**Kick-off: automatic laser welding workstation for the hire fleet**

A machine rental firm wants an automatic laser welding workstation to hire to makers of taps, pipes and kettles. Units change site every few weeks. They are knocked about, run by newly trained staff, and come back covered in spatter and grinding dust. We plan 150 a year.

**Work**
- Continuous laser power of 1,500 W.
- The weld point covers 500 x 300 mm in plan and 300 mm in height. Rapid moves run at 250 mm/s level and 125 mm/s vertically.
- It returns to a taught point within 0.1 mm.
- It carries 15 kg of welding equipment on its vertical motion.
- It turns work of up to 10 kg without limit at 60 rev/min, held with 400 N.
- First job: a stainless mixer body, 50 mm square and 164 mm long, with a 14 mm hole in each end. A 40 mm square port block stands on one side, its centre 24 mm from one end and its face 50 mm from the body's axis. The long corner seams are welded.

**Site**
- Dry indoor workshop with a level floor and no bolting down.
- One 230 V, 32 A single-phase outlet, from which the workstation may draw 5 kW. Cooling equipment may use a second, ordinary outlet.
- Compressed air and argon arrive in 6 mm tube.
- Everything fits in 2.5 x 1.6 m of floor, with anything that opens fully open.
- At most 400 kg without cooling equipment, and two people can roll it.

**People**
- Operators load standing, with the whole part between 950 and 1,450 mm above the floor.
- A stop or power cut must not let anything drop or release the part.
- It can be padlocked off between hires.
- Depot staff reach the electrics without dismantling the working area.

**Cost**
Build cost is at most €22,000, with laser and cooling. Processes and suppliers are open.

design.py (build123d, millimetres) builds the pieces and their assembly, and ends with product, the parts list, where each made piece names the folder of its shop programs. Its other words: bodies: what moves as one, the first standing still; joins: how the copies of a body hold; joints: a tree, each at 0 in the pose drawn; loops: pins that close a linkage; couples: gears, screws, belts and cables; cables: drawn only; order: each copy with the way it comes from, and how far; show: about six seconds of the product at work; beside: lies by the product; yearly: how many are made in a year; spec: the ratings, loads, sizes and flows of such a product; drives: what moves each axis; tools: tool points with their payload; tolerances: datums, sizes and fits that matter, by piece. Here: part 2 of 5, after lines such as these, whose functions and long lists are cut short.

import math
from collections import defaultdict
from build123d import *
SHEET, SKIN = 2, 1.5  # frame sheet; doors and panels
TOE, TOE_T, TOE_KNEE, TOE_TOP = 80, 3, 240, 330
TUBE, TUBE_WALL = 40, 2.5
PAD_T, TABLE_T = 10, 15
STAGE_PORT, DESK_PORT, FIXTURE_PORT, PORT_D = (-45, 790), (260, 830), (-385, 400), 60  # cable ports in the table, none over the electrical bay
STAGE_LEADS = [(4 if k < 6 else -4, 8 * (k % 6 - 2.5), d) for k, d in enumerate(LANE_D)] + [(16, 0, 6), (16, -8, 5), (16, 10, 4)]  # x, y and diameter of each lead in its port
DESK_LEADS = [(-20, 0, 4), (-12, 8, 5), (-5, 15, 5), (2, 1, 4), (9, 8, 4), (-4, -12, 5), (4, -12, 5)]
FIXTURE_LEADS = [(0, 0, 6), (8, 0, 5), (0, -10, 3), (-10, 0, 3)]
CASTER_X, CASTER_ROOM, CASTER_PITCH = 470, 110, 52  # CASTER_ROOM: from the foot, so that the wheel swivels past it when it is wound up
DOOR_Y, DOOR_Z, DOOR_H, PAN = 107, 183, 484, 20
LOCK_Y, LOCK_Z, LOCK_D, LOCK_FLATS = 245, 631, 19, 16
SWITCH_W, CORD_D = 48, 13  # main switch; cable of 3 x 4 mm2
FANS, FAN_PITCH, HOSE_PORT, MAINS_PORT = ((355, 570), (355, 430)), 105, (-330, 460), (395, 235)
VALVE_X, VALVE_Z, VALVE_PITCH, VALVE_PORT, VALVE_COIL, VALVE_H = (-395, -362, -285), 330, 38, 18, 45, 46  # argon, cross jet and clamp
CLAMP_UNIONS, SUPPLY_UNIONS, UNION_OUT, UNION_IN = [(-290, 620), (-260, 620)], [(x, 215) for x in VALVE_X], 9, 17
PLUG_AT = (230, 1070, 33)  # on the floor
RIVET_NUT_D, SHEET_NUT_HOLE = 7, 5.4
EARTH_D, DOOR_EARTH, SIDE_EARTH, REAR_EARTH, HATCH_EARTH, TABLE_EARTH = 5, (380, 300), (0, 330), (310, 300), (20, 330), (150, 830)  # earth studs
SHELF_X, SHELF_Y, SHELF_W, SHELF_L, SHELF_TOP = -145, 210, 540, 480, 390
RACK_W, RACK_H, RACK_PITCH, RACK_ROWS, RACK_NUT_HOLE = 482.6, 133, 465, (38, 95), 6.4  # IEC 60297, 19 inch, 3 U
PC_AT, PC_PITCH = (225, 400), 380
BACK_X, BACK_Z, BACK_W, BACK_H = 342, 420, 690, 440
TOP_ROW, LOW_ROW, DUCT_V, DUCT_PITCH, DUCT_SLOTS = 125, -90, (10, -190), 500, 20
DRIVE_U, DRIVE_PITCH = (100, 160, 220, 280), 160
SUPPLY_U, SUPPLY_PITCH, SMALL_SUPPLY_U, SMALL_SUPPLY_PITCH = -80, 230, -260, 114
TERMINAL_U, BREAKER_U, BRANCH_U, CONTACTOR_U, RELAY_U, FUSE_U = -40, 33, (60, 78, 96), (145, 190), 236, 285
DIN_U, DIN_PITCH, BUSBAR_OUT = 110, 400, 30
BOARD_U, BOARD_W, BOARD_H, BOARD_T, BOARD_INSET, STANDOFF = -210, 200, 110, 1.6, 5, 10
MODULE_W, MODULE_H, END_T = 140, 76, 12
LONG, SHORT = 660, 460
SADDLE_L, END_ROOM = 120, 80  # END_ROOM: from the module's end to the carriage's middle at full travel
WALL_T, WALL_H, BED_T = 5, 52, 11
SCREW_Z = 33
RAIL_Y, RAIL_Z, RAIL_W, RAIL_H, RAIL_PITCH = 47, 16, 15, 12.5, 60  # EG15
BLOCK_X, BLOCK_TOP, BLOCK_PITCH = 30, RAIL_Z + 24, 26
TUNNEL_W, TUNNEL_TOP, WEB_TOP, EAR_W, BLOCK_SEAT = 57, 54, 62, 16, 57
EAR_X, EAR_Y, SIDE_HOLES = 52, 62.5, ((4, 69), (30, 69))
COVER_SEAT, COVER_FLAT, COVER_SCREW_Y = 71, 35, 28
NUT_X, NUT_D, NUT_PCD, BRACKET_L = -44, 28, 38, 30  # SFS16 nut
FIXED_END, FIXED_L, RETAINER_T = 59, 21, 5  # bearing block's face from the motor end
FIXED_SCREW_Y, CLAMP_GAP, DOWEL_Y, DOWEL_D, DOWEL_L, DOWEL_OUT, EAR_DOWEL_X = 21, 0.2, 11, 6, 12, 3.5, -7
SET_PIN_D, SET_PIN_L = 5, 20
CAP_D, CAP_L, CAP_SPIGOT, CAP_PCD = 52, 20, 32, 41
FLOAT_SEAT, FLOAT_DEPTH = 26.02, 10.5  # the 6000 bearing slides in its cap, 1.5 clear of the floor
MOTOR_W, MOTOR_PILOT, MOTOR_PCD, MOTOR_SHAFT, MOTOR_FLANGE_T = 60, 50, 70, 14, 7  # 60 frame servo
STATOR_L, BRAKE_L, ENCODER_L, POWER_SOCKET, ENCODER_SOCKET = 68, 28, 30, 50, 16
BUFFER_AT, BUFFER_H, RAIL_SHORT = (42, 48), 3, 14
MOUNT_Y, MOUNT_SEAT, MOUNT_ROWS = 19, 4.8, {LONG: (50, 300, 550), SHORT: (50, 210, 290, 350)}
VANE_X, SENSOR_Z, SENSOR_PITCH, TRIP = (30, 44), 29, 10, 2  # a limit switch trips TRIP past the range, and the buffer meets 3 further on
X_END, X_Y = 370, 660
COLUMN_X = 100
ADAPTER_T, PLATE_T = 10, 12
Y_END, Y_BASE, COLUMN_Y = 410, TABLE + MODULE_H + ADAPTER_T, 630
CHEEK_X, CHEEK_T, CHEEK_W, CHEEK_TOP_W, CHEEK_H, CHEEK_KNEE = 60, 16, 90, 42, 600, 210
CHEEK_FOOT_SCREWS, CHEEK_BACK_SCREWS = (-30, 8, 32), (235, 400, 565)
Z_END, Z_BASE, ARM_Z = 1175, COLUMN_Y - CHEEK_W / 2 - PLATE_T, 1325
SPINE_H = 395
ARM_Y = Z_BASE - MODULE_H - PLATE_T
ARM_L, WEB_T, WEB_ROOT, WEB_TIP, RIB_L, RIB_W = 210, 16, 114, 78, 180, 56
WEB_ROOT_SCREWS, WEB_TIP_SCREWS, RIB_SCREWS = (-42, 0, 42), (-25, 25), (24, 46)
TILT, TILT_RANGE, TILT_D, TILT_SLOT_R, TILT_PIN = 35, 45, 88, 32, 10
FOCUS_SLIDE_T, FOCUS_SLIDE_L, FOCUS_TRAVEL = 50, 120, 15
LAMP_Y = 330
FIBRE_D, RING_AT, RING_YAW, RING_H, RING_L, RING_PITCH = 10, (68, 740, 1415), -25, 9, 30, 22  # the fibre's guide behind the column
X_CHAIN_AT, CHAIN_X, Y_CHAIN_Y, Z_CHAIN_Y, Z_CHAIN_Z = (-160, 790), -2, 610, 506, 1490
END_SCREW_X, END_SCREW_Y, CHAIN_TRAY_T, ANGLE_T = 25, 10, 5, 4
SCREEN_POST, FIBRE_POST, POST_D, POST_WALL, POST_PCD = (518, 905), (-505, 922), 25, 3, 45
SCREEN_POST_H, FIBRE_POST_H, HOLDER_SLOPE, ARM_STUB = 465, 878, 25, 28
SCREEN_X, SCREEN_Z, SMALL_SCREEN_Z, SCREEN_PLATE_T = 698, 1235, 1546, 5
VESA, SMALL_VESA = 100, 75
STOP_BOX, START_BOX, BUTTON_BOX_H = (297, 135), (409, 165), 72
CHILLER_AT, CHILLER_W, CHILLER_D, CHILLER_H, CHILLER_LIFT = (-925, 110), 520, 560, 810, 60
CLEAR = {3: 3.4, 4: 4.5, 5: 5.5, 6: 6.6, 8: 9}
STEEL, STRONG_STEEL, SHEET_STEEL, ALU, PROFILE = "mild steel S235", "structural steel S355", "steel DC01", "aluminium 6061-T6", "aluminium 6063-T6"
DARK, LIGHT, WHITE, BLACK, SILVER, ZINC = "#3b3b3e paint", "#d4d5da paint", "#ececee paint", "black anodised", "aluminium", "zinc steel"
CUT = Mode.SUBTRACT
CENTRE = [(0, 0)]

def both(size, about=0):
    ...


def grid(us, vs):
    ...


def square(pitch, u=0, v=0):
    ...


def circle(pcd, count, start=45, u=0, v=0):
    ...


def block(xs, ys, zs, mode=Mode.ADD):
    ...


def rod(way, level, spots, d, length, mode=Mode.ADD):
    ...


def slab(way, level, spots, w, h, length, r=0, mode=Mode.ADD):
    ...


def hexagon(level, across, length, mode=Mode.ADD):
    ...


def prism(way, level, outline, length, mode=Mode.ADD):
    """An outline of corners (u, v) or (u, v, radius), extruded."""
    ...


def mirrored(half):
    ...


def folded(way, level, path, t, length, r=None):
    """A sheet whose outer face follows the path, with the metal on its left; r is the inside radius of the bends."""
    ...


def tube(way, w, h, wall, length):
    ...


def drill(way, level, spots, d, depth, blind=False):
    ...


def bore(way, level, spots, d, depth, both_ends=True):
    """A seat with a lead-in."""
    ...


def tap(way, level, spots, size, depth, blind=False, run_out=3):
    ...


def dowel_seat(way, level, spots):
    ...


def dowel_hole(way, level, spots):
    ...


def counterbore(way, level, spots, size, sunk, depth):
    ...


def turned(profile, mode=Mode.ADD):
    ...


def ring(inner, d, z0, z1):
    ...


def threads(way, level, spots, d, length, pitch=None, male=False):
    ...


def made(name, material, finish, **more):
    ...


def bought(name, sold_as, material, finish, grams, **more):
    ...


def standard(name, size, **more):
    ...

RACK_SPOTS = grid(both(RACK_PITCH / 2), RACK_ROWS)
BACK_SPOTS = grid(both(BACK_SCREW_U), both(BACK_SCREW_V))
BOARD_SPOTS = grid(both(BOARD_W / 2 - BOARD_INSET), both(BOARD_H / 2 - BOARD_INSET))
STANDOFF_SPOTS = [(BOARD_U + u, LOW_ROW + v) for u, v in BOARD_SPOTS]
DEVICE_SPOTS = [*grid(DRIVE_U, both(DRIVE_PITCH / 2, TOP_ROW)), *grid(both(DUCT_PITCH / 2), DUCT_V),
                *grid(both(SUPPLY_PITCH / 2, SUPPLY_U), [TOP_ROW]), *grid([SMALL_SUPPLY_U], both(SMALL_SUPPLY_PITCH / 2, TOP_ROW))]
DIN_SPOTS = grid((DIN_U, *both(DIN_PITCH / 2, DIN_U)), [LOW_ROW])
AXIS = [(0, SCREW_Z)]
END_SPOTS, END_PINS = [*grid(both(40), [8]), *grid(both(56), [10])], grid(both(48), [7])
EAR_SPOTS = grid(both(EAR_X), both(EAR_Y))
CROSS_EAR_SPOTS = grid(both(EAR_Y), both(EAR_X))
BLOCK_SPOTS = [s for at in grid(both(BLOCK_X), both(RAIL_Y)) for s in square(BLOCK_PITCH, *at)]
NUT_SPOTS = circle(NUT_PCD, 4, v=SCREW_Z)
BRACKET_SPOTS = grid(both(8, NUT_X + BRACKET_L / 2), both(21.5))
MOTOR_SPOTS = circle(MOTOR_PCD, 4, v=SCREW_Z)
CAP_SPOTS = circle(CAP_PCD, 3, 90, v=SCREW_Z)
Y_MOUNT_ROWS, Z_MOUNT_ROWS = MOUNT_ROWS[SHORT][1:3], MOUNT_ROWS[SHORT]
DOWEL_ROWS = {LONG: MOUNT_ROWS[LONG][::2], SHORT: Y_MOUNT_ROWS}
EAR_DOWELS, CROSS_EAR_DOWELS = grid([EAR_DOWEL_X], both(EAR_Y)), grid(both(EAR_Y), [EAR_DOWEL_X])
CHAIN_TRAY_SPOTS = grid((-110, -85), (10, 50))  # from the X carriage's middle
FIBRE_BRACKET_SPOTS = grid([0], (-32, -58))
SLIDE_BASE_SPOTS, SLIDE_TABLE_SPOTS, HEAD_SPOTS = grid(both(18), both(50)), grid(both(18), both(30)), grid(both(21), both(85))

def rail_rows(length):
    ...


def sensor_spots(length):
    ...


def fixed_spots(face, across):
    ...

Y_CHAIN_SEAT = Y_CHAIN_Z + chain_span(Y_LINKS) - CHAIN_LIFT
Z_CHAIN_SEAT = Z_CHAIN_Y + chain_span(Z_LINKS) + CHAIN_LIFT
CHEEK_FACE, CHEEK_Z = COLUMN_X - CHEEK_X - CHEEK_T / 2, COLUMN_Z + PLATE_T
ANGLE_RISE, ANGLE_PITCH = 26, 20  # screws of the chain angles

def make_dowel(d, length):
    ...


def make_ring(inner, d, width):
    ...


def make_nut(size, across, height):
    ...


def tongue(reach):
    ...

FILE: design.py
@bought("Panel lock", "quarter-turn cam lock M19", "zinc", "#2a2a2c paint", 40, threads=threads("-Z", 0, CENTRE, LOCK_D, 16, 1, male=True) + threads("+Z", -PAN - TOE_T, CENTRE, 4, 8))
def make_panel_lock():
    end = -PAN - TOE_T
    with BuildPart() as p:
        turned([(0, end), (12, end), (12, -16), (LOCK_D, -16), (LOCK_D, 0), (30, 0), (30, 5, 2), (0, 5)])
        slab("-Z", 0, grid(both(LOCK_FLATS / 2 + 1), [0]), 2, LOCK_D, 16, mode=CUT)
        slab("-Z", 5, CENTRE, 2.5, 12, 4, mode=CUT)
        tap("+Z", end, CENTRE, 4, 8)
    return p.part


@bought("Panel lock nut", "cam lock nut M19x1", "steel", ZINC, 8, threads=threads("+Z", 0, CENTRE, LOCK_D, 4, 1))
def make_panel_lock_nut():
    return make_nut(LOCK_D, 24, 4)


@bought("Panel lock cam", "cam lock tongue 35", "steel", ZINC, 13)
def make_panel_lock_cam():  # turns up into the keeper's corner, so the panel can't lift off its pins
    with BuildPart() as p:
        tongue(35)
    return p.part


@bought("Levelling foot", "levelling foot M16 x 150, base 100", "PA6", "black plastic", 140)
def make_levelling_foot():
    with BuildPart() as p:
        turned([(0, 0), (100, 0, 2), (100, 12), (84, 22), (58, 26), (50, 36), (0, 36)])
    return p.part


@bought("Levelling stem", "levelling foot M16 x 150, base 100", "steel", ZINC, 230, threads=threads("+Z", 62, CENTRE, 16, 113, male=True))
def make_levelling_stem():
    with BuildPart() as p:
        turned([(0, 36), (16, 36), (16, 175, 1.5), (0, 175)])
        hexagon(48, 19, 12)
    return p.part


CASTER_D, CASTER_DROP, CASTER_TRAIL = 75, 65, 20


@bought("Caster fork", "swivel caster 75 with brake, 200 kg", "steel", ZINC, 380)
def make_caster_fork():
    with BuildPart() as p:
        prism("+Y", -18, [(-22, -14), (CASTER_TRAIL - 9, -CASTER_DROP - 10, 6), (CASTER_TRAIL + 12, -CASTER_DROP - 10, 6), (22, -14)], 36)
        block(both(50), both(15), (-90, -18), CUT)
        rod("-Z", 0, CENTRE, 56, 16)
        folded("+Y", -12, [(15, -17), (45, -17), (62, -24)], 2.5, 24)  # brake pedal
        slab("-Z", 0, CENTRE, 70, 70, 3, 6)
        drill("-Z", 0, square(CASTER_PITCH), CLEAR[6], 3)
        rod("+Y", -20, [(CASTER_TRAIL, -CASTER_DROP)], 10, 40)
    return p.part


@bought("Caster wheel", "swivel caster 75 with brake, 200 kg", "PA6", "#b9b070 plastic", 160)
def make_caster_wheel():
    with BuildPart() as p:
        turned([(10, -14), (CASTER_D, -14, 4), (CASTER_D, 14, 4), (10, 14)])
    return p.part


@bought("Grommet", "open grommet 60 for 2 mm sheet", "rubber", "black rubber", 10)
def make_grommet():
    with BuildPart() as p:
        turned([(PORT_D - 5, -2), (PORT_D + 2, -2), (PORT_D + 2, 0), (PORT_D, 0), (PORT_D, SHEET), (PORT_D + 8, SHEET), (PORT_D + 8, SHEET + 2), (PORT_D - 5, SHEET + 2)])
    return p.part


def sealed_bush(leads):
    turned([(0, -TABLE_T), (PORT_D, -TABLE_T), (PORT_D, 0), (PORT_D + 8, 0), (PORT_D + 8, 5, 1.5), (PORT_D - 4, 5, 1.5), (PORT_D - 4, 6 - TABLE_T), (0, 6 - TABLE_T)])
    for x, y, d in leads:
        drill("-Z", 0, [(x, y)], d, TABLE_T)


BUSH = "split cable entry 60, IP54, flame-retardant, for {} leads"


@bought("Stage bush", BUSH.format(len(STAGE_LEADS)), "rubber", "black rubber", 28)
def make_stage_bush():
    with BuildPart() as p:
        sealed_bush(STAGE_LEADS)
    return p.part


@bought("Desk bush", BUSH.format(len(DESK_LEADS)), "rubber", "black rubber", 28)
def make_desk_bush():
    with BuildPart() as p:
        sealed_bush(DESK_LEADS)
    return p.part


@bought("Fixture bush", BUSH.format(len(FIXTURE_LEADS)), "rubber", "black rubber", 28)
def make_fixture_bush():
    with BuildPart() as p:
        sealed_bush(FIXTURE_LEADS)
    return p.part



BARREL = threads("-Z", 0, CENTRE, 22, 12, 1, male=True)


def control(profile):
    turned([(0, -12), (22, -12), (22, 0), *profile])


@bought("Stop button", "emergency stop head 22, mushroom 40", "PC", "#d81e1e plastic", 35, threads=BARREL)
def make_stop_button():
    with BuildPart() as p:
        control([(30, 0), (30, 8), (22, 9), (22, 18), (42, 20), (42, 27), (30, 32), (0, 33)])
    return p.part


@bought("Start button", "push button head 22, green mushroom", "PC", "#1fa66a plastic", 30, threads=BARREL)
def make_start_button():
    with BuildPart() as p:
        control([(30, 0), (30, 12), (36, 14), (36, 36, 4), (0, 36)])
    return p.part


@bought("Green button", "push button head 22, green", "PC", "#14a04a plastic", 20, threads=BARREL)
@bought("Red button", "push button head 22, red", "PC", "#d81e1e plastic", 20, threads=BARREL)
def make_push_button():
    with BuildPart() as p:
        control([(30, 0), (30, 11, 1), (24, 11), (24, 15, 1.5), (0, 15)])
    return p.part


@bought("Key switch", "key switch head 22", "zinc", "chrome", 45, threads=BARREL)
def make_key_switch():
    with BuildPart() as p:
        control([(30, 0), (30, 8, 2), (18, 8), (18, 12), (0, 12)])
        slab("+X", -1, [(0, 22)], 20, 22, 2, 5)
    return p.part


@bought("Selector knob", "main switch handle 22 for a padlock", "PC", "black plastic", 30, threads=BARREL)
def make_selector_knob():
    with BuildPart() as p:
        control([(44, 0), (44, 4, 1), (34, 4), (32, 12), (0, 12)])
        slab("+Z", 12, CENTRE, 8, 30, 12, 3)
        drill("+X", -4, [(5, 18)], 7, 8)  # for the padlock
    return p.part


@bought("Main switch", "switch-disconnector 2-pole 230 V 32 A with earth terminal and covers", "PA6", "grey plastic", 150, threads=threads("+Z", 0, CENTRE, 22, 12, 1))
def make_main_switch():
    with BuildPart() as p:
        slab("+Z", 0, CENTRE, SWITCH_W, SWITCH_W, 44, 3)
        tap("+Z", 0, CENTRE, 22, 12)
    return p.part


@bought("Socket nut", "panel nut M22x1", "brass", "chrome", 6, threads=threads("+Z", 0, CENTRE, 22, 4, 1))
def make_socket_nut():
    return make_nut(22, 27, 4)


@bought("USB socket", "panel USB socket 22", "zinc", "chrome", 20, threads=BARREL)
def make_usb_socket():
    with BuildPart() as p:
        control([(30, 0), (30, 4, 1.5), (0, 4)])
        slab("-Z", 4, CENTRE, 5.2, 12.5, 10, mode=CUT)
    return p.part


@bought("Contact block", "holder 22 with contacts and terminals, 24 V 3 A", "PA6", "black plastic", 25, threads=threads("+Z", 0, CENTRE, 22, 12, 1))
def make_contact_block():
    with BuildPart() as p:
        slab("+Z", 0, CENTRE, 30, 36, 28, 3)
        tap("+Z", 0, CENTRE, 22, 12)
    return p.part


def box_half(w, length, top):
    """One half of a button box, open toward z = 0."""
    way = "+Z" if top else "-Z"
    slab(way, 0, CENTRE, w, length, BUTTON_BOX_H / 2, 5)
    slab(way, 0, CENTRE, w - 6, length - 6, BUTTON_BOX_H / 2 - 3, 2, CUT)
    if top:
        slab("+Z", 2, CENTRE, 30, 36, BUTTON_BOX_H / 2 - 4, 3)
        tap("-Z", BUTTON_BOX_H / 2, CENTRE, 22, 13)
        drill("-Z", BUTTON_BOX_H / 2, grid(both(w / 2 - 8), both(length / 2 - 8)), 7, 2)
    else:
        drill("-Y", length / 2, [(0, -22)], 8, 3)


LID_THREAD = threads("-Z", BUTTON_BOX_H / 2, CENTRE, 22, 13, 1)


@bought("Stop box", "button box 76 x 70 with two NC contacts", "ABS", "#232326 plastic", 80)
def make_stop_box():
    with BuildPart() as p:
        box_half(76, 70, False)
    return p.part


@bought("Stop box lid", "button box 76 x 70 with two NC contacts", "ABS", "#f28a10 plastic", 70, threads=LID_THREAD)
def make_stop_box_lid():
    with BuildPart() as p:
        box_half(76, 70, True)
    return p.part


@bought("Start box", "button box 76 x 130 with one NO contact", "ABS", "#232326 plastic", 120)
def make_start_box():
    with BuildPart() as p:
        box_half(76, 130, False)
    return p.part


@bought("Start box lid", "button box 76 x 130 with one NO contact", "ABS", "#dedcdc plastic", 100, threads=LID_THREAD)
def make_start_box_lid():
    with BuildPart() as p:
        box_half(76, 130, True)
    return p.part


# Electrical bay

@made("Back panel", SHEET_STEEL, ZINC)
def make_back_panel():
    with BuildPart() as p:
        slab("-Z", 0, CENTRE, BACK_W, BACK_H, SHEET, 5)
        drill("-Z", 0, BACK_SPOTS, 6.5, SHEET)
        drill("-Z", 0, STANDOFF_SPOTS, 4.2, SHEET)
        drill("-Z", 0, DEVICE_SPOTS + DIN_SPOTS, SHEET_NUT_HOLE, SHEET)
        drill("-Z", 0, [EARTH_SPOT], EARTH_D, SHEET)
    return p.part


EARTH_SPOT = (TERMINAL_U, -162)


@made("Interface board", "FR4", "green")
def make_interface_board():
    with BuildPart() as p:
        slab("+Z", 0, CENTRE, BOARD_W, BOARD_H, BOARD_T)
        drill("+Z", 0, BOARD_SPOTS, 3.2, BOARD_T)
    return p.part


def device(w, h, depth, ears):
    """A sheet case on a foot plate with two screw holes."""
    slab("+Z", 0, CENTRE, max(w, 2 * ears[1][0] + 10), max(h, 2 * ears[1][1] + 10), SHEET)
    slab("+Z", 0, CENTRE, w, h, depth)
    slab("+Z", SHEET, CENTRE, w - 3, h - 3, depth - 2 * SHEET, mode=CUT)
    drill("+Z", 0, ears, CLEAR[4], SHEET)


@bought("Servo drive", "AC servo drive 230 V 400 W, 2.8 A, 9 A peak", "PC", "#26282b plastic", 800)
def make_servo_drive():
    with BuildPart() as p:
        device(44, 146, 130, grid([0], both(DRIVE_PITCH / 2)))
        slab("+Y", -73, grid([0], range(30, 120, 20)), 30, 4, 146, mode=CUT)
        slab("+Z", 130, grid(both(10), (-35, 20)), 14, 36, 10)  # motor, encoder, interlock and command plugs
        slab("-Z", 130, [(0, 58)], 30, 12, 1, mode=CUT)
    return p.part


@bought("Power supply", "switching supply 230 V to 24 V 14.6 A", "aluminium", SILVER, 760)
def make_power_supply():
    with BuildPart() as p:
        device(215, 115, 30, grid(both(SUPPLY_PITCH / 2), [0]))
        slab("-Z", 30, grid(range(-80, 81, 20), [0]), 4, 70, SHEET, mode=CUT)
    return p.part


@bought("Camera supply", "switching supply 230 V to 12 V 4.2 A", "aluminium", SILVER, 230)
def make_camera_supply():
    with BuildPart() as p:
        device(82, 99, 30, grid([0], both(SMALL_SUPPLY_PITCH / 2)))
        slab("-Z", 30, grid(range(-30, 31, 15), [0]), 4, 50, SHEET, mode=CUT)
    return p.part


def valve(ports, coils):
    slab("+Z", 0, CENTRE, 26, 60, VALVE_H - 12, 2)
    slab("+Z", 6, grid([0], coils), 22, 30, 24, 2)
    rod("-Z", VALVE_H, grid([0], ports), 12, 12)
    tap("+Z", 0, grid([0], both(VALVE_PITCH / 2)), 4, 10)


VALVE_THREADS = threads("+Z", 0, grid([0], both(VALVE_PITCH / 2)), 4, 10)


@bought("Gas valve", "2/2 solenoid valve 24 V 3 W, 6 mm push-in", "aluminium", SILVER, 180, threads=VALVE_THREADS)
def make_gas_valve():  # one for the argon, one for the air of the cross jet
    with BuildPart() as p:
        valve(both(VALVE_PORT), [VALVE_COIL])
    return p.part


@bought("Air valve", "5/3 closed-centre solenoid valve, two coils 24 V 3 W, a regulator on each line, 6 mm push-in", "aluminium", SILVER, 340, threads=VALVE_THREADS)
def make_air_valve():  # without current it shuts both lines, and the clamp stays as it is
    with BuildPart() as p:
        valve((0, *both(VALVE_PORT)), both(VALVE_COIL))
        rod("+X", 13, grid(both(14), [17]), 20, 20)
    return p.part


@bought("Wiring duct", "slotted wiring duct 30 x 40", "PVC", "grey plastic", 200)
def make_wiring_duct():
    with BuildPart() as p:
        block(both(310), both(15), (0, 40))
        block(both(310), both(13.5), (SHEET, 40), CUT)
        slab("+Z", 6, grid(range(-300, 301, DUCT_SLOTS), [0]), 14, 30, 34, mode=CUT)
        drill("+Z", 0, grid(both(DUCT_PITCH / 2), [0]), CLEAR[4], SHEET)
    return p.part


@bought("DIN rail", "top-hat rail EN 60715 35 x 7.5", "steel", ZINC, 95)
def make_din_rail():
    with BuildPart() as p:
        prism("+X", -DIN_PITCH / 2 - 8, mirrored([(13.5, 0), (13.5, 6.5), (17.5, 6.5), (17.5, 7.5), (12.5, 7.5), (12.5, 1)]), DIN_PITCH + 16)
        drill("+Z", 0, [(u - DIN_U, 0) for u, _ in DIN_SPOTS], CLEAR[4], 1)
    return p.part


def modular(w, h, depth):
    """A stepped case with a foot that clips round the top-hat rail."""
    prism("+X", -w / 2, mirrored([(17.5, 7.5), (17.5, 6.5), (16, 6.5), (16, 3), (h / 2, 3), (h / 2, depth - 18), (22.5, depth - 18), (22.5, depth)]), w)


def breaker(w):
    modular(w, 82, 72)
    slab("+Z", 72, CENTRE, w - 4, 8, 10, 2)
    drill("+Y", -41, grid(both(4.5), [BUSBAR_OUT]), 4, 10)


@bought("Circuit breaker", "residual current circuit breaker 2-pole C32 30 mA 230 V with rail clip", "PA6", "white plastic", 220)
def make_circuit_breaker():
    with BuildPart() as p:
        breaker(36)
    return p.part


@bought("Laser breaker", "circuit breaker 1P+N C25 230 V with rail clip", "PA6", "white plastic", 120)
@bought("Control breaker", "circuit breaker 1P+N C6 230 V with rail clip", "PA6", "white plastic", 120)
@bought("Drive breaker", "circuit breaker 1P+N C10 230 V with rail clip", "PA6", "white plastic", 120)
def make_branch_breaker():
    with BuildPart() as p:
        breaker(17.8)
    return p.part


@bought("Busbar", "insulated comb busbar L+N 63 A", "PVC", "grey plastic", 30)
def make_busbar():  # its pins are clamped in the breakers' terminals
    with BuildPart() as p:
        block((BREAKER_U - 9, BRANCH_U[-1] + 9), (-53, -41), both(6, BUSBAR_OUT))
        rod("+Y", -41, [(pin, BUSBAR_OUT) for u in (BREAKER_U, *BRANCH_U) for pin in both(4.5, u)], 4, 9)
    return p.part


@bought("Contactor", "contactor 25 A with mirror contact, coil 24 V DC, with rail clip", "PA6", "grey plastic", 380)
def make_contactor():
    with BuildPart() as p:
        modular(44.8, 82, 92)
    return p.part


@bought("Safety relay", "two-channel safety relay 24 V, monitored reset, 6 NO contacts, with rail clip", "PA6", "yellow plastic", 320)
def make_safety_relay():
    with BuildPart() as p:
        modular(44.8, 82, 112)
    return p.part


def terminals(count):
    modular(8 * count, 60, 50)
    drill("-Z", 50, grid(range(4 - 4 * count, 4 * count, 8), both(13)), 5, 8)


@bought("Terminal row", "twelve bridged terminals 6 mm2, 3 L, 3 N and 6 earth, with rail clip", "PA6", "grey plastic", 190)
def make_terminal_row():
    with BuildPart() as p:
        terminals(12)
    return p.part


@bought("Fuse row", "six terminals 24 V, three with fuses 5 x 20 of 2 A, with rail clip", "PA6", "grey plastic", 100)
def make_fuse_row():
    with BuildPart() as p:
        terminals(6)
    return p.part


@bought("Computer", "industrial PC 230 V 150 W with four-axis motion card", "steel", "black paint", 6500)
def make_computer():
    with BuildPart() as p:
        device(140, 360, 300, grid([0], both(PC_PITCH / 2)))
        slab("+Y", -180, grid([0], range(30, 100, 12)), 100, 5, 360, mode=CUT)
    return p.part


SOURCE = "fibre laser source 1500 W CW, 230 V 4200 W, water-cooled, with thermal cut-out"


@bought("Laser source", SOURCE, "steel", WHITE, 11000)
def make_laser_source():
    with BuildPart() as p:
        block(both(220), (0, SHELF_L), (0, RACK_H))
        block(both(220 - SHEET), (0, SHELF_L - SHEET), (SHEET, RACK_H - SHEET), CUT)
        block(both(RACK_W / 2), (-3, 0), (0, RACK_H))
        slab("-Y", -3, grid(both(205), [RACK_H / 2]), 10, 100, 35)
        slab("-Y", -3, grid(both(205), [RACK_H / 2]), 10, 80, 25, mode=CUT)
        slab("-Y", SHELF_L, grid(range(0, 81, 20), [95]), 5, 40, SHEET, mode=CUT)
        drill("-Y", 0, RACK_SPOTS, 6.5, 3)
    return p.part


@bought("Laser engine", SOURCE, "aluminium", SILVER, 24000)
def make_laser_engine():  # cold plate, pump diodes, gain fibre spool and diode supply
    with BuildPart() as p:
        block(both(205), (20, SHELF_L - 20), (SHEET, 11))
        slab("+Z", 11, grid((-170, -110), range(80, 401, 100)), 40, 80, 16)
        rod("+Z", 11, [(70, 330)], 220, 14)
        drill("+Z", 11, [(70, 330)], 190, 14)
        slab("+Z", 11, [(70, 110)], 230, 110, 40)
    return p.part


@bought("Fan", "fan 120 x 25, 24 V 4 W", "PBT-GF30", "black plastic", 160, threads=threads("+Z", 0, square(FAN_PITCH), 4, 10))
def make_fan():  # frame and rotor in one
    with BuildPart() as p:
        slab("+Z", 0, CENTRE, 120, 120, 25, 6)
        drill("+Z", 0, CENTRE, 115, 25)
        rod("+Z", 2, CENTRE, 42, 23)
        block(both(59), both(3), (22, 25))
        with Locations((0, 0, 12)), PolarLocations(37, 7):
            Box(36, 22, 1.5, rotation=(40, 0, 0))
        tap("+Z", 0, square(FAN_PITCH), 4, 10)
    return p.part


@bought("Mains gland", "cable gland M25x1.5", "PA6", "black plastic", 20, threads=threads("-Z", 0, CENTRE, 25, 10, 1.5, male=True))
def make_mains_gland():
    with BuildPart() as p:
        turned([(0, -10), (25, -10), (25, 0), (29, 0), (29, 28, 4), (0, 28)])
        hexagon(0, 30, 5)
        drill("+Z", -10, CENTRE, CORD_D, 38)
    return p.part


@bought("Mains plug", "plug IEC 60309, 230 V 32 A, 2P+E", "PA6", "#1c5fb8 plastic", 210)
def make_mains_plug():
    with BuildPart() as p:
        turned([(0, 0), (34, 0, 3), (34, 25), (56, 45), (60, 105), (2 * PLUG_AT[2], 105), (2 * PLUG_AT[2], 120), (57, 120), (57, 165), (50, 165), (50, 120), (0, 120)])
        rod("+Z", 120, circle(25, 3, 90), 6, 42)
    return p.part


@bought("Gland nut", "gland locknut M25x1.5", "PA6", "black plastic", 4, threads=threads("+Z", 0, CENTRE, 25, 6, 1.5))
def make_gland_nut():
    return make_nut(25, 32, 6)


@bought("Hose union", "bulkhead push-in union 6 mm, M14x1", "brass", "chrome", 18, threads=threads("-Z", 0, CENTRE, 14, 14, 1, male=True))
def make_hose_union():
    with BuildPart() as p:
        turned([(0, -UNION_IN), (11, -UNION_IN), (11, -14), (14, -14), (14, 0), (11, 0), (11, UNION_OUT), (0, UNION_OUT)])
        hexagon(0, 17, 5)
        drill("+Z", -UNION_IN, CENTRE, 6, UNION_IN + UNION_OUT)
    return p.part


@bought("Union nut", "bulkhead nut M14x1", "brass", "chrome", 4, threads=threads("+Z", 0, CENTRE, 14, 4, 1))
def make_union_nut():
    return make_nut(14, 17, 4)


# Posts and screens

POST_FLANGE = [(POST_D + 0.2, 0), (58, 0), (58, 6, 1), (33, 6), (33, 26, 1.5), (POST_D + 0.2, 26, 0.5)]
SCREEN_ARM_L = SCREEN_X + 40 - SCREEN_POST[0] + ARM_STUB


@made("Post flange", STEEL, WHITE)
def make_post_flange():
    with BuildPart() as p:
        turned(POST_FLANGE)
        drill("+Z", 0, circle(POST_PCD, 4), CLEAR[5], 6)
    return p.part


@made("Screen post", STRONG_STEEL, WHITE)
def make_screen_post():
    return make_ring(POST_D - 2 * POST_WALL, POST_D, SCREEN_POST_H)


@made("Screen arm", STEEL, WHITE)
def make_screen_arm():
    with BuildPart() as p:
        tube("+X", TUBE, TUBE, TUBE_WALL, SCREEN_ARM_L)
        drill("-Z", TUBE / 2, [(ARM_STUB, 0)], POST_D, TUBE)
    return p.part


@bought("Post plug", "ribbed tube plug 25", "LDPE", "black plastic", 3)
def make_post_plug():
    ribs = POST_D - 2 * POST_WALL + 0.08
    with BuildPart() as p:
        turned([(16, -12), (ribs, -12, 0.8), (ribs, 0), (POST_D, 0), (POST_D, 4, 1.5), (0, 4), (0, 0), (16, 0)])
    return p.part


@bought("Arm plug", "ribbed tube plug 40 x 40", "LDPE", "black plastic", 9)
def make_arm_plug():
    inside = TUBE - 2 * TUBE_WALL
    with BuildPart() as p:
        slab("+Z", 0, CENTRE, TUBE, TUBE, 4, TUBE_WALL + 1)
        slab("-Z", 0, CENTRE, inside, inside, 12, 1)
        slab("-Z", 0, CENTRE, inside - 4, inside - 4, 12, 1, CUT)
    return p.part


@made("Screen plate", STEEL, WHITE)
def make_screen_plate():
    rise = SMALL_SCREEN_Z - SCREEN_Z
    with BuildPart() as p:
        slab("+Y", 0, [(0, rise / 2 - 5)], 130, rise + 120, SCREEN_PLATE_T, 8)
        drill("+Y", 0, square(VESA) + square(SMALL_VESA, 0, rise), CLEAR[4], SCREEN_PLATE_T)
    return p.part


@made("Fibre post", STRONG_STEEL, WHITE)
def make_fibre_post():
    with BuildPart() as p:
        ring(POST_D - 2 * POST_WALL, POST_D, 0, FIBRE_POST_H + POST_D)
        split(bisect_by=Plane(Pos(0, 0, FIBRE_POST_H) * Rot(0, -HOLDER_SLOPE, 0)), keep=Keep.BOTTOM)
    return p.part


@made("Fibre holder", SHEET_STEEL, WHITE)
def make_fibre_holder():
    with BuildPart() as p:
        folded("+X", -120, [(-20, 32), (-20, 0), (20, 0), (20, 32)], SHEET, 140)
        slab("+Y", -20, grid((-100, 0), [18]), 8, 4, 40, mode=CUT)  # for cable ties
    return p.part


def screen(w, h, depth, glass, vesa):
    """A screen's case; its back is on y = 0."""
    slab("+Y", -depth, CENTRE, w, h, 24, 5)
    slab("-Y", 0, CENTRE, vesa + 30, vesa + 30, depth - 24, 10)
    slab("+Y", -depth, [(0, 4)], glass[0] + 3, glass[1] + 3, 3, mode=CUT)
    slab("+Y", -depth, [(0, 4)], glass[0] - 8, glass[1] - 8, 22, mode=CUT)
    tap("-Y", 0, square(vesa), 4, 10)


SCREEN_GLASS, SCREEN_D, SMALL_GLASS, SMALL_SCREEN_D = (434, 280), 47, (172, 136), 80


@bought("Screen", "LCD monitor 21 inch, 230 V 25 W, VESA 100", "ABS", "#151517 plastic", 1500, threads=threads("-Y", 0, square(VESA), 4, 10))
def make_screen():
    with BuildPart() as p:
        screen(460, 322, SCREEN_D, SCREEN_GLASS, VESA)
    return p.part


@bought("Screen face", "LCD monitor 21 inch, 230 V 25 W, VESA 100", "glass", "#1c1d20 plastic", 1400)
def make_screen_face():
    with BuildPart() as p:
        slab("+Y", 1.5 - SCREEN_D, [(0, 4)], *SCREEN_GLASS, 1.5)
    return p.part


@bought("Small screen", "LCD monitor 8 inch with crosshair, 12 V 6 W, VESA 75", "ABS", "#2a2a2d plastic", 450, threads=threads("-Y", 0, square(SMALL_VESA), 4, 10))
def make_small_screen():
    with BuildPart() as p:
        screen(202, 176, SMALL_SCREEN_D, SMALL_GLASS, SMALL_VESA)
        rod("-Y", -SMALL_SCREEN_D, grid(range(-30, 31, 15), [-76]), 6, 1)
    return p.part


@bought("Small screen face", "LCD monitor 8 inch with crosshair, 12 V 6 W, VESA 75", "glass", "#1c1d20 plastic", 200)
def make_small_screen_face():
    with BuildPart() as p:
        slab("+Y", 1.5 - SMALL_SCREEN_D, [(0, 4)], *SMALL_GLASS, 1.5)
    return p.part


# Chiller, bought complete: x from its middle, y from its front, z from the underside of its case

CHILLER = "two-loop water chiller for a 1500 W fibre laser, with its own mains lead"
FASCIA_Z, CHILLER_LID, CHILLER_POST = 712, 13, 40


@bought("Chiller case", CHILLER, "steel", "#d6d5d0 paint", 28000)
def make_chiller_case():
    with BuildPart() as p:
        slab("+Z", 0, [(0, CHILLER_D / 2)], CHILLER_W, CHILLER_D, CHILLER_H, 22)
        slab("-Z", CHILLER_H, [(0, CHILLER_D / 2)], CHILLER_W + 4, CHILLER_D + 4, CHILLER_LID, 24)
        block(both(CHILLER_W / 2 + 1), (CHILLER_POST, CHILLER_D - CHILLER_POST), (5, CHILLER_H - CHILLER_LID - 2))  # side covers between the corner posts
        rod("+X", -CHILLER_W / 2 - 4, grid((60, CHILLER_D - 60), [CHILLER_H - CHILLER_LID / 2]), 8, CHILLER_W + 8)  # the lid's screws
        slab("+Z", 1, [(0, CHILLER_D / 2)], CHILLER_W - 2, CHILLER_D - 2, CHILLER_H - 2, 21, CUT)
        slab("-Y", 0, [(0, 315)], 420, 620, 2)  # filter door
        slab("-Z", CHILLER_H, grid([0], range(150, 411, 20)), 280, 8, 1, mode=CUT)  # air outlet
        rod("+Y", CHILLER_D, grid(range(60, 181, 40), [420]), 22, 25)  # hose tails
        slab("+Y", -2, grid(range(-168, 153, 40), range(26, 410, 20)), 26, 14, 3, mode=CUT)
    return p.part


@bought("Chiller fascia", CHILLER, "steel", "#1d1c22 paint", 400)
def make_chiller_fascia():
    with BuildPart() as p:
        slab("-Y", 0, [(0, FASCIA_Z)], 420, 168, 2)
    return p.part


@bought("Chiller bezel", CHILLER, "ABS", "#dededd plastic", 100)
def make_chiller_bezel():
    with BuildPart() as p:
        slab("-Y", -2, [(8, FASCIA_Z)], 176, 126, 6, 4)
        slab("-Y", -2, [(8, FASCIA_Z)], 152, 102, 6, mode=CUT)
    return p.part


@bought("Chiller display", CHILLER, "PC", "#454857 plastic", 200)
def make_chiller_display():
    with BuildPart() as p:
        slab("-Y", -2, [(8, FASCIA_Z)], 152, 102, 4)
        slab("-Y", -2, grid([8], (FASCIA_Z + 30, FASCIA_Z - 6)), 42, 22, 4, mode=CUT)
    return p.part


@bought("Chiller latch", CHILLER, "ABS", "#8f8f8f plastic", 15)
def make_chiller_latch():
    with BuildPart() as p:
        slab("-Y", -2, CENTRE, 44, 28, 4, 3)
        slab("+Y", -6, CENTRE, 18, 16, 3, 2, CUT)
    return p.part


@bought("Chiller caster", CHILLER, "PA6", "black plastic", 250)
def make_chiller_caster():
    with BuildPart() as p:
        prism("+X", -17, [(-28, 0), (-10, -40), (10, -40), (28, 0)], 34)
        rod("+X", -12, [(0, 25 - CHILLER_LIFT)], 50, 24)
    return p.part


@bought("Chiller compressor", CHILLER, "steel", "black paint", 21000)
def make_chiller_compressor():  # with the pump beside it
    with BuildPart() as p:
        block(both(220), (330, 500), (1, 4))
        rod("+Z", 4, [(-120, 415)], 130, 270)
        fillet(p.edges().sort_by(Axis.Z)[-1], 35)
        rod("+X", 30, [(415, 48)], 90, 180)
    return p.part


@bought("Chiller condenser", CHILLER, "aluminium", "#55565a paint", 7000)
def make_chiller_condenser():
    with BuildPart() as p:
        block(both(205), (12, 60), (1, 440))
        slab("+Y", 14, grid(range(-180, 181, 40), [220]), 34, 420, 46, mode=CUT)  # fins
    return p.part


@bought("Chiller tank", CHILLER, "HDPE", "white plastic", 14000)
def make_chiller_tank():  # filled with water
    with BuildPart() as p:
        block((0, 240), (CHILLER_D - 221, CHILLER_D - 1), (340, 620))
        rod("+Z", 620, [(120, CHILLER_D - 80)], 50, 20)
    return p.part


# Linear modules: X, Y and Z share all pieces but those that run their length.

SIDE = MODULE_W / 2
BASE_SECTION = mirrored([(SIDE - 7, 0), (SIDE, 12), (SIDE, 18), (SIDE - 1, 19), (SIDE, 20), (SIDE, 38), (SIDE - 1, 39), (SIDE, 40), (SIDE, WALL_H),
                         (SIDE - WALL_T, WALL_H), (SIDE - WALL_T, RAIL_Z + 2.5), (RAIL_Y + RAIL_W / 2, RAIL_Z + 2.5), (RAIL_Y + RAIL_W / 2, RAIL_Z), (35, RAIL_Z), (30, BED_T)])
COVER_SECTION = mirrored([(COVER_FLAT, COVER_SEAT), (52, COVER_SEAT - 7), (52.8, COVER_SEAT - 5.2), (COVER_FLAT + 0.4, COVER_SEAT + 2)])
END_OUTLINE = mirrored([(SIDE - 7, 0, 3), (SIDE, 12, 20), (SIDE, COVER_SEAT - 15, 8), (COVER_FLAT, COVER_SEAT, 20)])


def module_base(length):
    face = length - FIXED_END
    prism("+X", END_T, BASE_SECTION, length - 2 * END_T)
    tap("-Z", RAIL_Z, grid(rail_rows(length), both(RAIL_Y)), 4, RAIL_Z)
    counterbore("-Z", BED_T, grid(MOUNT_ROWS[length], both(MOUNT_Y)), 6, BED_T - MOUNT_SEAT, BED_T)
    tap("-Z", BED_T, fixed_spots(face, FIXED_SCREW_Y), 5, BED_T)
    drill("-Z", BED_T, fixed_spots(face, DOWEL_Y) + grid(DOWEL_ROWS[length], [0]), DOWEL_D, BED_T)
    for way, end in (("+X", END_T), ("-X", length - END_T)):
        tap(way, end, END_SPOTS, 4, 10, blind=True)
        drill(way, end, END_PINS, SET_PIN_D, SET_PIN_L - END_T + 2, blind=True)
    tap("+Y", -SIDE, sensor_spots(length), 3, WALL_T)


@made("Long base", PROFILE, SILVER)
def make_long_base():
    with BuildPart() as p:
        module_base(LONG)
    return p.part


@made("Short base", PROFILE, SILVER)
def make_short_base():
    with BuildPart() as p:
        module_base(SHORT)
    return p.part


def cover_spots(length):
    return grid((END_T / 2, length - END_T / 2), both(COVER_SCREW_Y))


def module_cover(length):
    prism("+X", 0, COVER_SECTION, length)
    drill("+Z", COVER_SEAT, cover_spots(length), CLEAR[4], 2)


@made("Long cover", PROFILE, SILVER)
def make_long_cover():
    with BuildPart() as p:
        module_cover(LONG)
    return p.part


@made("Short cover", PROFILE, SILVER)
def make_short_cover():
    with BuildPart() as p:
        module_cover(SHORT)
    return p.part

def end_plate(pilot):
    """An end plate, lying on its inner face."""
    prism("+Z", 0, END_OUTLINE, END_T)
    bore("+Z", 0, AXIS, pilot, END_T)
    counterbore("-Z", END_T, END_SPOTS, 4, 4.5, END_T)
    drill("-Z", END_T, END_PINS, SET_PIN_D, END_T)
    tap("-Y", COVER_SEAT, grid(both(COVER_SCREW_Y), [END_T / 2]), 4, 7, blind=True)
    tap("+Z", 0, [BUFFER_AT], 4, 7, blind=True)


@made("Idle plate", ALU, SILVER)
@made("Lower plate", ALU, BLACK)
def make_idle_plate():
    with BuildPart() as p:
        end_plate(CAP_SPIGOT)
        drill("+Z", 0, CAP_SPOTS, CLEAR[4], END_T)
    return p.part


@made("Motor plate", ALU, SILVER)
def make_motor_plate():
    with BuildPart() as p:
        end_plate(MOTOR_PILOT)
        tap("+Z", 0, MOTOR_SPOTS, 5, END_T)
    return p.part


BEARING_CAP = [(FLOAT_SEAT, -3, 0.5), (CAP_SPIGOT - 0.04, -3, 0.5), (CAP_SPIGOT - 0.04, 0), (CAP_D, 0), (CAP_D, CAP_L, 2), (5, CAP_L), (5, 15), (22, 15), (22, FLOAT_DEPTH), (FLOAT_SEAT, FLOAT_DEPTH)]


@made("Bearing cap", ALU, SILVER)
def make_bearing_cap():
    with BuildPart() as p:
        turned(BEARING_CAP)
        tap("+Z", 0, circle(CAP_PCD, 3, 90), 4, 10, blind=True)
    return p.part


@made("Bearing block", ALU, SILVER)
def make_bearing_block():  # x from the bearings' face, which stands proud for the retainer to clamp
    top = TUNNEL_TOP - 2
    with BuildPart() as p:
        block((-FIXED_L, -CLAMP_GAP), both(TUNNEL_W / 2 - 1), (BED_T, top))
        bore("-X", -CLAMP_GAP, AXIS, 28, 16 - CLAMP_GAP, both_ends=False)
        drill("-X", 0, AXIS, 23, FIXED_L)
        tap("-X", 0, NUT_SPOTS, 4, 9, blind=True)
        counterbore("-Z", top, fixed_spots(0, FIXED_SCREW_Y), 5, 5.5, top - BED_T)
        dowel_seat("+Z", BED_T, fixed_spots(0, DOWEL_Y))
    return p.part


@made("Bearing retainer", ALU, SILVER)
def make_bearing_retainer():
    with BuildPart() as p:
        slab("+Z", 0, CENTRE, 44, 39, RETAINER_T, 4)
        drill("+Z", 0, CENTRE, 23, RETAINER_T)
        drill("+Z", 0, circle(NUT_PCD, 4), CLEAR[4], RETAINER_T)
    return p.part


@made("Saddle", ALU, SILVER)
def make_saddle():  # its ears reach round the cover
    foot, wing = SIDE - WALL_T - 1, WALL_H + 2
    with BuildPart() as p:
        prism("+X", -SADDLE_L / 2, mirrored([(TUNNEL_W / 2, TUNNEL_TOP), (TUNNEL_W / 2, BLOCK_TOP), (foot, BLOCK_TOP), (foot, wing), (SIDE, wing),
                                             (SIDE, MODULE_H), (SIDE - EAR_W, MODULE_H), (SIDE - EAR_W, WEB_TOP)]), SADDLE_L)
        counterbore("-Z", MODULE_H, BLOCK_SPOTS, 4, MODULE_H - BLOCK_SEAT, MODULE_H)
        drill("-Z", WEB_TOP, BRACKET_SPOTS, CLEAR[5], WEB_TOP - TUNNEL_TOP)
        tap("-Z", MODULE_H, EAR_SPOTS, 6, 14, blind=True)
        dowel_hole("-Z", MODULE_H, EAR_DOWELS)
        for way, level in (("+Y", -SIDE), ("-Y", SIDE)):
            tap(way, level, SIDE_HOLES, 4, 8, blind=True)
    return p.part


@made("Nut bracket", ALU, SILVER)
def make_nut_bracket():
    with BuildPart() as p:
        slab("+X", NUT_X, AXIS, TUNNEL_W - 2, 2 * (TUNNEL_TOP - SCREW_Z), BRACKET_L)
        bore("+X", NUT_X, AXIS, NUT_D, BRACKET_L)
        tap("+X", NUT_X, NUT_SPOTS, 5, 12, blind=True)
        tap("-Z", TUNNEL_TOP, BRACKET_SPOTS, 5, 10, blind=True)
    return p.part


@made("Sensor vane", SHEET_STEEL, ZINC)
def make_sensor_vane():  # y from the saddle's side; its slots set the switching point
    with BuildPart() as p:
        folded("+X", VANE_X[0], [(-13, 55), (0, 55), (0, 63)], SKIN, VANE_X[1] - VANE_X[0])
        block((-4, VANE_X[1]), (-SKIN, 0), (62, MODULE_H - 0.5))
        slab("-Y", 0, SIDE_HOLES, CLEAR[4] + 4, CLEAR[4], SKIN, 2, CUT)
    return p.part


@bought("Limit sensor", "inductive limit switch, flat, 24 V NPN", "PBT-GF30", "black plastic", 20)
def make_limit_sensor():
    with BuildPart() as p:
        slab("-Y", 0, [(0, 9)], 18, 30, 10, 2)
        drill("-Y", 0, grid(both(SENSOR_PITCH / 2), [0]), CLEAR[3], 10)
    return p.part


@bought("Buffer", "rubber buffer 12 x 3 with M4 stud", "rubber", "black rubber", 3, threads=threads("-Z", 0, CENTRE, 4, 6, male=True))
def make_buffer():
    with BuildPart() as p:
        turned([(0, -6), (4, -6), (4, 0), (12, 0), (12, BUFFER_H, 1), (0, BUFFER_H)])
    return p.part


def rail_section(play=0):
    side = RAIL_W / 2 + play
    return mirrored([(side, 0), (side, 6), (side - 1.5, 8), (side, 10), (side, RAIL_H + play)])


def guide_rail(length):
    prism("+X", RAIL_SHORT, rail_section(), length - 2 * RAIL_SHORT)
    counterbore("-Z", RAIL_H, grid(rail_rows(length), [0]), 4, 5.3, RAIL_H)


GUIDE = "profile rail guide EG15 with two blocks"


@bought("Long rail", GUIDE, "steel", "steel", 775)
def make_long_rail():
    with BuildPart() as p:
        guide_rail(LONG)
    return p.part


@bought("Short rail", GUIDE, "steel", "steel", 525)
def make_short_rail():
    with BuildPart() as p:
        guide_rail(SHORT)
    return p.part


@bought("Guide block", GUIDE, "steel", "steel", 150, threads=threads("-Z", 24, square(BLOCK_PITCH), 4, 6))
def make_guide_block():
    with BuildPart() as p:
        block(both(20), both(17), (4.5, 24))
        block(both(28.5), both(16.5), (5, 23))
        prism("+X", -30, rail_section(0.02), 60, CUT)
        tap("-Z", 24, square(BLOCK_PITCH), 4, 6)
    return p.part


def ball_screw(length):
    """Along z, from the module's idle end: floating journal, ball track, fixed journal, locknut thread and drive end."""
    face = length - FIXED_END
    turned([(0, -12), (10, -12, 0.5), (10, -1), (15, -1), (16, 2), (16, face - 16), (12, face - 16), (12, face + 9, 0.5), (10, face + 9), (10, face + 26, 0.5), (0, face + 26)])


def locknut_thread(length):
    return threads("+Z", length - FIXED_END - 1, CENTRE, 12, 10, 1, male=True)


FAST_SCREW, FINE_SCREW = "ball screw SFS1610 with nut, ends machined", "ball screw SFS1605 with nut, ends machined"


@bought("X ball screw", FAST_SCREW, "steel", "steel", 900, threads=locknut_thread(LONG))
def make_long_ball_screw():
    with BuildPart() as p:
        ball_screw(LONG)
    return p.part


@bought("Y ball screw", FAST_SCREW, "steel", "steel", 610, threads=locknut_thread(SHORT))
@bought("Z ball screw", FINE_SCREW, "steel", "steel", 610, threads=locknut_thread(SHORT))
def make_short_ball_screw():
    with BuildPart() as p:
        ball_screw(SHORT)
    return p.part


def ball_nut(length):
    turned([(16.06, -10), (48, -10), (48, 0), (NUT_D - 0.04, 0), (NUT_D - 0.04, length - 10, 0.5), (16.06, length - 10)])
    slab("-Z", 0, grid([0], both(25)), 48, 10, 10, mode=CUT)
    drill("-Z", 0, circle(NUT_PCD, 4) + circle(NUT_PCD, 2, 0), CLEAR[5], 10)


@bought("Ball nut 1610", FAST_SCREW, "steel", "steel", 210)
def make_fast_ball_nut():
    with BuildPart() as p:
        ball_nut(47)
    return p.part


@bought("Ball nut 1605", FINE_SCREW, "steel", "steel", 180)
def make_fine_ball_nut():
    with BuildPart() as p:
        ball_nut(38)
    return p.part


@standard("Floating bearing inner", "BEARING 6000")
def make_floating_bearing_inner():
    return make_ring(10, 15.1, 8)


@standard("Floating bearing outer", "BEARING 6000")
def make_floating_bearing_outer():
    return make_ring(15.3, 26, 8)


@bought("Fixed bearing inner", "angular contact bearing 7001 2RS, 12 x 28 x 8", "steel", "steel", 7)
def make_fixed_bearing_inner():
    return make_ring(12, 18, 8)


@bought("Fixed bearing outer", "angular contact bearing 7001 2RS, 12 x 28 x 8", "steel", "steel", 15)
def make_fixed_bearing_outer():
    return make_ring(18.06, 28, 8)


@bought("Screw locknut", "precision locknut M12x1", "steel", "blackened steel", 8, threads=threads("+Z", 0, CENTRE, 12, 8, 1))
def make_screw_locknut():
    with BuildPart() as p:
        rod("+Z", 0, CENTRE, 16.5, 2)
        hexagon(2, 19, 6)
        tap("+Z", 0, CENTRE, 12, 8)
    return p.part


@bought("Coupling", "clamp coupling 32 x 35, bores 10 and 14, with its screws", "aluminium", SILVER, 60)
def make_coupling():
    with BuildPart() as p:
        turned([(10, 0, 0.5), (32, 0, 0.5), (32, 12), (26, 12), (26, 23), (32, 23), (32, 35, 0.5), (MOTOR_SHAFT, 35, 0.5), (MOTOR_SHAFT, 17), (10, 17)])
        for z in (0, 23):
            block((0, 16), both(0.6), (z, z + 12), CUT)
            drill("-Y", 16, [(11, z + 6)], 7, 10)
            rod("-Y", 6, [(11, z + 6)], 4, 12)
    return p.part


@standard("Dowel", "ISO2338 6x12")
def make_locating_dowel():  # all dowels are m6 in a reamed H7 hole, with retaining compound
    return make_dowel(DOWEL_D, DOWEL_L)


@standard("Set pin", "ISO2338 5x20")
def make_set_pin():  # fixes a plate that has been centred: its two holes are reamed together
    return make_dowel(SET_PIN_D, SET_PIN_L)


def servo_section(start, length, flange=0):
    """A length of a 60 frame servo's case, fluted for the screws; the flange face is on z = 0 and the tail toward -z."""
    slab("-Z", -start, CENTRE, MOTOR_W, MOTOR_W, length, 4)
    slab("-Z", -start - flange, square(MOTOR_W - 9), 13, 13, length, 3, CUT)


def servo_socket(at):
    """A keyed socket with its plug, toward -y."""
    slab("-Y", -MOTOR_W / 2, [(0, -at)], 22, 16, 5, 2)
    slab("-Y", -MOTOR_W / 2, [(0, -at)], 18, 12, 12, 2)
    slab("-Y", -MOTOR_W / 2, [(0, 6 - at)], 5, 3, 9)


def servo_rotor(brake):
    """Shaft, magnets, and the tail with the encoder's disc."""
    disc = -STATOR_L - brake - 12
    turned([(0, disc - 1.5), (34, disc - 1.5), (34, disc), (8, disc), (8, -61.9), (30, -61.9), (30, -12), (MOTOR_SHAFT, -12), (MOTOR_SHAFT, 30, 0.5), (0, 30)])


SERVO = "AC servo motor 400 W 230 V 1.27 N m 3000 rpm with 17-bit encoder"
BRAKE_SERVO = SERVO + " and 24 V brake 1.3 N m"


@bought("Servo motor", SERVO, "aluminium", "#2c3038 paint", 830)
@bought("Brake motor", BRAKE_SERVO, "aluminium", "#2c3038 paint", 830)
def make_servo_motor():
    with BuildPart() as p:
        servo_section(0, STATOR_L, MOTOR_FLANGE_T)
        servo_socket(POWER_SOCKET)
        rod("+Z", 0, CENTRE, MOTOR_PILOT - 0.04, 3)
        drill("-Z", 0, circle(MOTOR_PCD, 4), CLEAR[5], MOTOR_FLANGE_T)
        turned([(0, -STATOR_L), (8.06, -STATOR_L), (8.06, -62), (30.6, -62), (30.6, -11.9), (MOTOR_SHAFT + 0.06, -11.9), (MOTOR_SHAFT + 0.06, 3), (0, 3)], CUT)
    return p.part


@bought("Holding brake", BRAKE_SERVO, "steel", "#2c3038 paint", 400)
def make_holding_brake():  # closed by springs, opened by 24 V
    with BuildPart() as p:
        servo_section(STATOR_L, BRAKE_L)
        drill("-Z", -STATOR_L, CENTRE, 10, BRAKE_L)
        drill("-Z", -STATOR_L - 4.8, CENTRE, 46, 4.4)
    return p.part


@bought("Servo encoder", SERVO, "PBT-GF30", "black plastic", 100)
@bought("Brake motor encoder", BRAKE_SERVO, "PBT-GF30", "black plastic", 100)
def make_servo_encoder():
    with BuildPart() as p:
        servo_section(2, ENCODER_L - 2)
        rod("-Z", 0, CENTRE, 54, 2)
        servo_socket(ENCODER_SOCKET)
        drill("-Z", 0, CENTRE, 40, ENCODER_L - 10)
    return p.part


@bought("Servo rotor", SERVO, "steel", "steel", 340)
def make_servo_rotor():
    with BuildPart() as p:
        servo_rotor(0)
    return p.part


@bought("Brake rotor", BRAKE_SERVO, "steel", "steel", 390)
def make_brake_rotor():
    with BuildPart() as p:
        servo_rotor(BRAKE_L)
        rod("-Z", -STATOR_L - 5, CENTRE, 44, 4)
    return p.part


# Adapter, column and arm

@made("Stage adapter", ALU, SILVER)
def make_stage_adapter():
    with BuildPart() as p:
        prism("+Z", 0, [(63, -SIDE, 4), (63, SIDE, 4), (-120, SIDE, 4), (-120, -5, 4), (-63, -5, 12), (-63, -SIDE, 4)], ADAPTER_T)
        counterbore("-Z", ADAPTER_T, EAR_SPOTS, 6, 6.2, ADAPTER_T)
        tap("+Z", 0, grid(both(MOUNT_Y), [Y_END + row - X_Y for row in Y_MOUNT_ROWS]), 6, ADAPTER_T)
        tap("+Z", 0, CHAIN_TRAY_SPOTS, 4, ADAPTER_T)
        dowel_seat("+Z", 0, [(-x, y) for x, y in EAR_DOWELS])
        dowel_seat("-Z", ADAPTER_T, [(0, Y_END + row - X_Y) for row in DOWEL_ROWS[SHORT]])
    return p.part


@made("Column foot", ALU, BLACK)
def make_column_foot():
    with BuildPart() as p:
        slab("+Z", 0, [(0, 16)], MODULE_W, 182, PLATE_T, 4)
        counterbore("-Z", PLATE_T, CROSS_EAR_SPOTS, 6, 7, PLATE_T)
        counterbore("+Z", 0, grid(both(CHEEK_X), CHEEK_FOOT_SCREWS), 6, 7, PLATE_T)
        dowel_seat("+Z", 0, CROSS_EAR_DOWELS)
    return p.part


def angle_spots():
    """Where the chain angles are screwed to the left cheek: (y, z) in the product."""
    return grid(both(ANGLE_PITCH / 2, Y_CHAIN_Y + END_SCREW_X), [Y_CHAIN_SEAT + ANGLE_RISE]) + grid([Z_CHAIN_SEAT - ANGLE_RISE], both(ANGLE_PITCH / 2, Z_CHAIN_Z - END_SCREW_X))


@made("Column cheek", ALU, BLACK)
def make_column_cheek():
    front, rear = both(CHEEK_W / 2)
    with BuildPart() as p:
        prism("+X", -CHEEK_T / 2, [(front, 0), (rear, 0), (rear, CHEEK_KNEE), (front + CHEEK_TOP_W, CHEEK_H, 15), (front, CHEEK_H)], CHEEK_T)
        tap("+Z", 0, grid([0], CHEEK_FOOT_SCREWS), 6, 13, blind=True)
        tap("+Y", front, grid([0], CHEEK_BACK_SCREWS), 6, 13, blind=True)
        tap("+X", -CHEEK_T / 2, [(y - COLUMN_Y, z - CHEEK_Z) for y, z in angle_spots()], 4, CHEEK_T)
    return p.part


@made("Column spine", ALU, BLACK)
def make_column_spine():  # z from the Z module's lower end
    with BuildPart() as p:
        block(both(CHEEK_X + CHEEK_T / 2), (0, PLATE_T), (0, SPINE_H))
        counterbore("+Y", 0, grid(both(CHEEK_X), [CHEEK_Z + z - Z_END for z in CHEEK_BACK_SCREWS]), 6, 7, PLATE_T)
        tap("+Y", 0, grid(both(MOUNT_Y), Z_MOUNT_ROWS), 6, PLATE_T)
        dowel_seat("+Y", 0, grid([0], DOWEL_ROWS[SHORT]))
        tap("+Y", 0, [(RING_AT[0] - COLUMN_X + x, RING_AT[2] - Z_END + z) for x, z in FIBRE_BRACKET_SPOTS], 4, PLATE_T)
    return p.part


@made("Fibre bracket", STEEL, "black paint")
def make_fibre_bracket():  # from the middle of the fibre's ring
    spine = Z_BASE + PLATE_T - RING_AT[1]
    with BuildPart() as p:
        folded("+X", -15, [(22, -RING_H), (spine, -RING_H), (spine, -68)], ANGLE_T, 30)
        drill("+Y", spine, FIBRE_BRACKET_SPOTS, CLEAR[4], ANGLE_T)
        tap("-Z", -RING_H, circle(RING_PITCH, 2, 90 + RING_YAW), 4, ANGLE_T)
    return p.part


@bought("Fibre guide", "half of a cable guide ring 12 with flared mouths", "PA6", "black plastic", 8)
def make_fibre_guide():  # carries the fibre clear of the column, and lets it slide
    with BuildPart() as p:
        slab("-Z", 0, CENTRE, RING_L, RING_PITCH + 12, RING_H, 3)
        drill("+X", -RING_L / 2, CENTRE, FIBRE_D + 2, RING_L)
        fillet([edge for edge in p.edges().filter_by(GeomType.CIRCLE) if edge.radius > 4], 2.5)
        drill("-Z", 0, grid([0], both(RING_PITCH / 2)), CLEAR[4], RING_H)
    return p.part


ARM_ROOT_SPOTS = grid([0], WEB_ROOT_SCREWS) + [(hand * x, 0) for hand in (-1, 1) for x in RIB_SCREWS]


@made("Arm plate", ALU, BLACK)
def make_arm_plate():
    with BuildPart() as p:
        slab("+Y", 0, CENTRE, MODULE_W + 6, 142, PLATE_T, 3)
        counterbore("+Y", 0, CROSS_EAR_SPOTS, 6, 7, PLATE_T)
        counterbore("-Y", PLATE_T, ARM_ROOT_SPOTS, 6, 7, PLATE_T)
        dowel_seat("-Y", PLATE_T, CROSS_EAR_DOWELS)
    return p.part


@made("Arm web", ALU, BLACK)
def make_arm_web():
    with BuildPart() as p:
        prism("+X", -WEB_T / 2, [(0, -WEB_ROOT / 2), (0, WEB_ROOT / 2), (LAMP_Y - ARM_Y + 15, WEB_TIP / 2), (-ARM_L, WEB_TIP / 2), (-ARM_L, -WEB_TIP / 2)], WEB_T)
        tap("-Y", 0, grid([0], WEB_ROOT_SCREWS), 6, 13, blind=True)
        tap("+Y", -ARM_L, grid([0], WEB_TIP_SCREWS), 6, 13, blind=True)
        tap("-Z", WEB_TIP / 2, [(0, LAMP_Y - ARM_Y)], 6, 13, blind=True)
    return p.part


@made("Arm rib", ALU, BLACK)
def make_arm_rib():
    root = WEB_T / 2
    with BuildPart() as p:
        prism("+Z", -PLATE_T / 2, [(root, 0), (root, -RIB_L), (root + 6, -RIB_L), (root + RIB_W, -10), (root + RIB_W, 0)], PLATE_T)
        tap("-Y", 0, grid(RIB_SCREWS, [0]), 6, 13, blind=True)
    return p.part


@made("Tilt plate", ALU, BLACK)
def make_tilt_plate():  # y from its front face
    with BuildPart() as p:
        rod("+Y", 0, CENTRE, TILT_D, PLATE_T)
        with BuildSketch(Plane.XZ):
            for middle in (0, 180):
                with BuildLine(mode=Mode.PRIVATE):
                    track = CenterArc((0, 0), TILT_SLOT_R, middle - TILT_RANGE, 2 * TILT_RANGE)
                SlotArc(track, CLEAR[6])
        extrude(amount=-PLATE_T, mode=CUT)
        counterbore("+Y", 0, grid([0], WEB_TIP_SCREWS), 6, 7, PLATE_T)
        drill("+Y", 0, CENTRE, TILT_PIN, PLATE_T)
    return p.part


@standard("Tilt pin", "ISO2338 10x22")
def make_tilt_pin():
    return make_dowel(TILT_PIN, 22)


@made("Swivel plate", ALU, BLACK)
def make_swivel_plate():  # y from its front face
    with BuildPart() as p:
        prism("+Y", 0, mirrored([(28, -FOCUS_SLIDE_L / 2, 4), (TILT_D / 2, 0, 30), (28, FOCUS_SLIDE_L / 2, 4)]), PLATE_T)
        drill("+Y", 0, CENTRE, TILT_PIN + 0.05, PLATE_T)
        tap("+Y", 0, grid(both(TILT_SLOT_R), [0]), 6, PLATE_T)
        counterbore("-Y", PLATE_T, SLIDE_BASE_SPOTS, 5, 6, PLATE_T)
    return p.part


FOCUS_SLIDE = "dovetail slide 60 x 120 with self-locking lead screw and lock"


def dovetail(play=0):
    return mirrored([(18 + play, 14 - play), (12 + play, 25)])
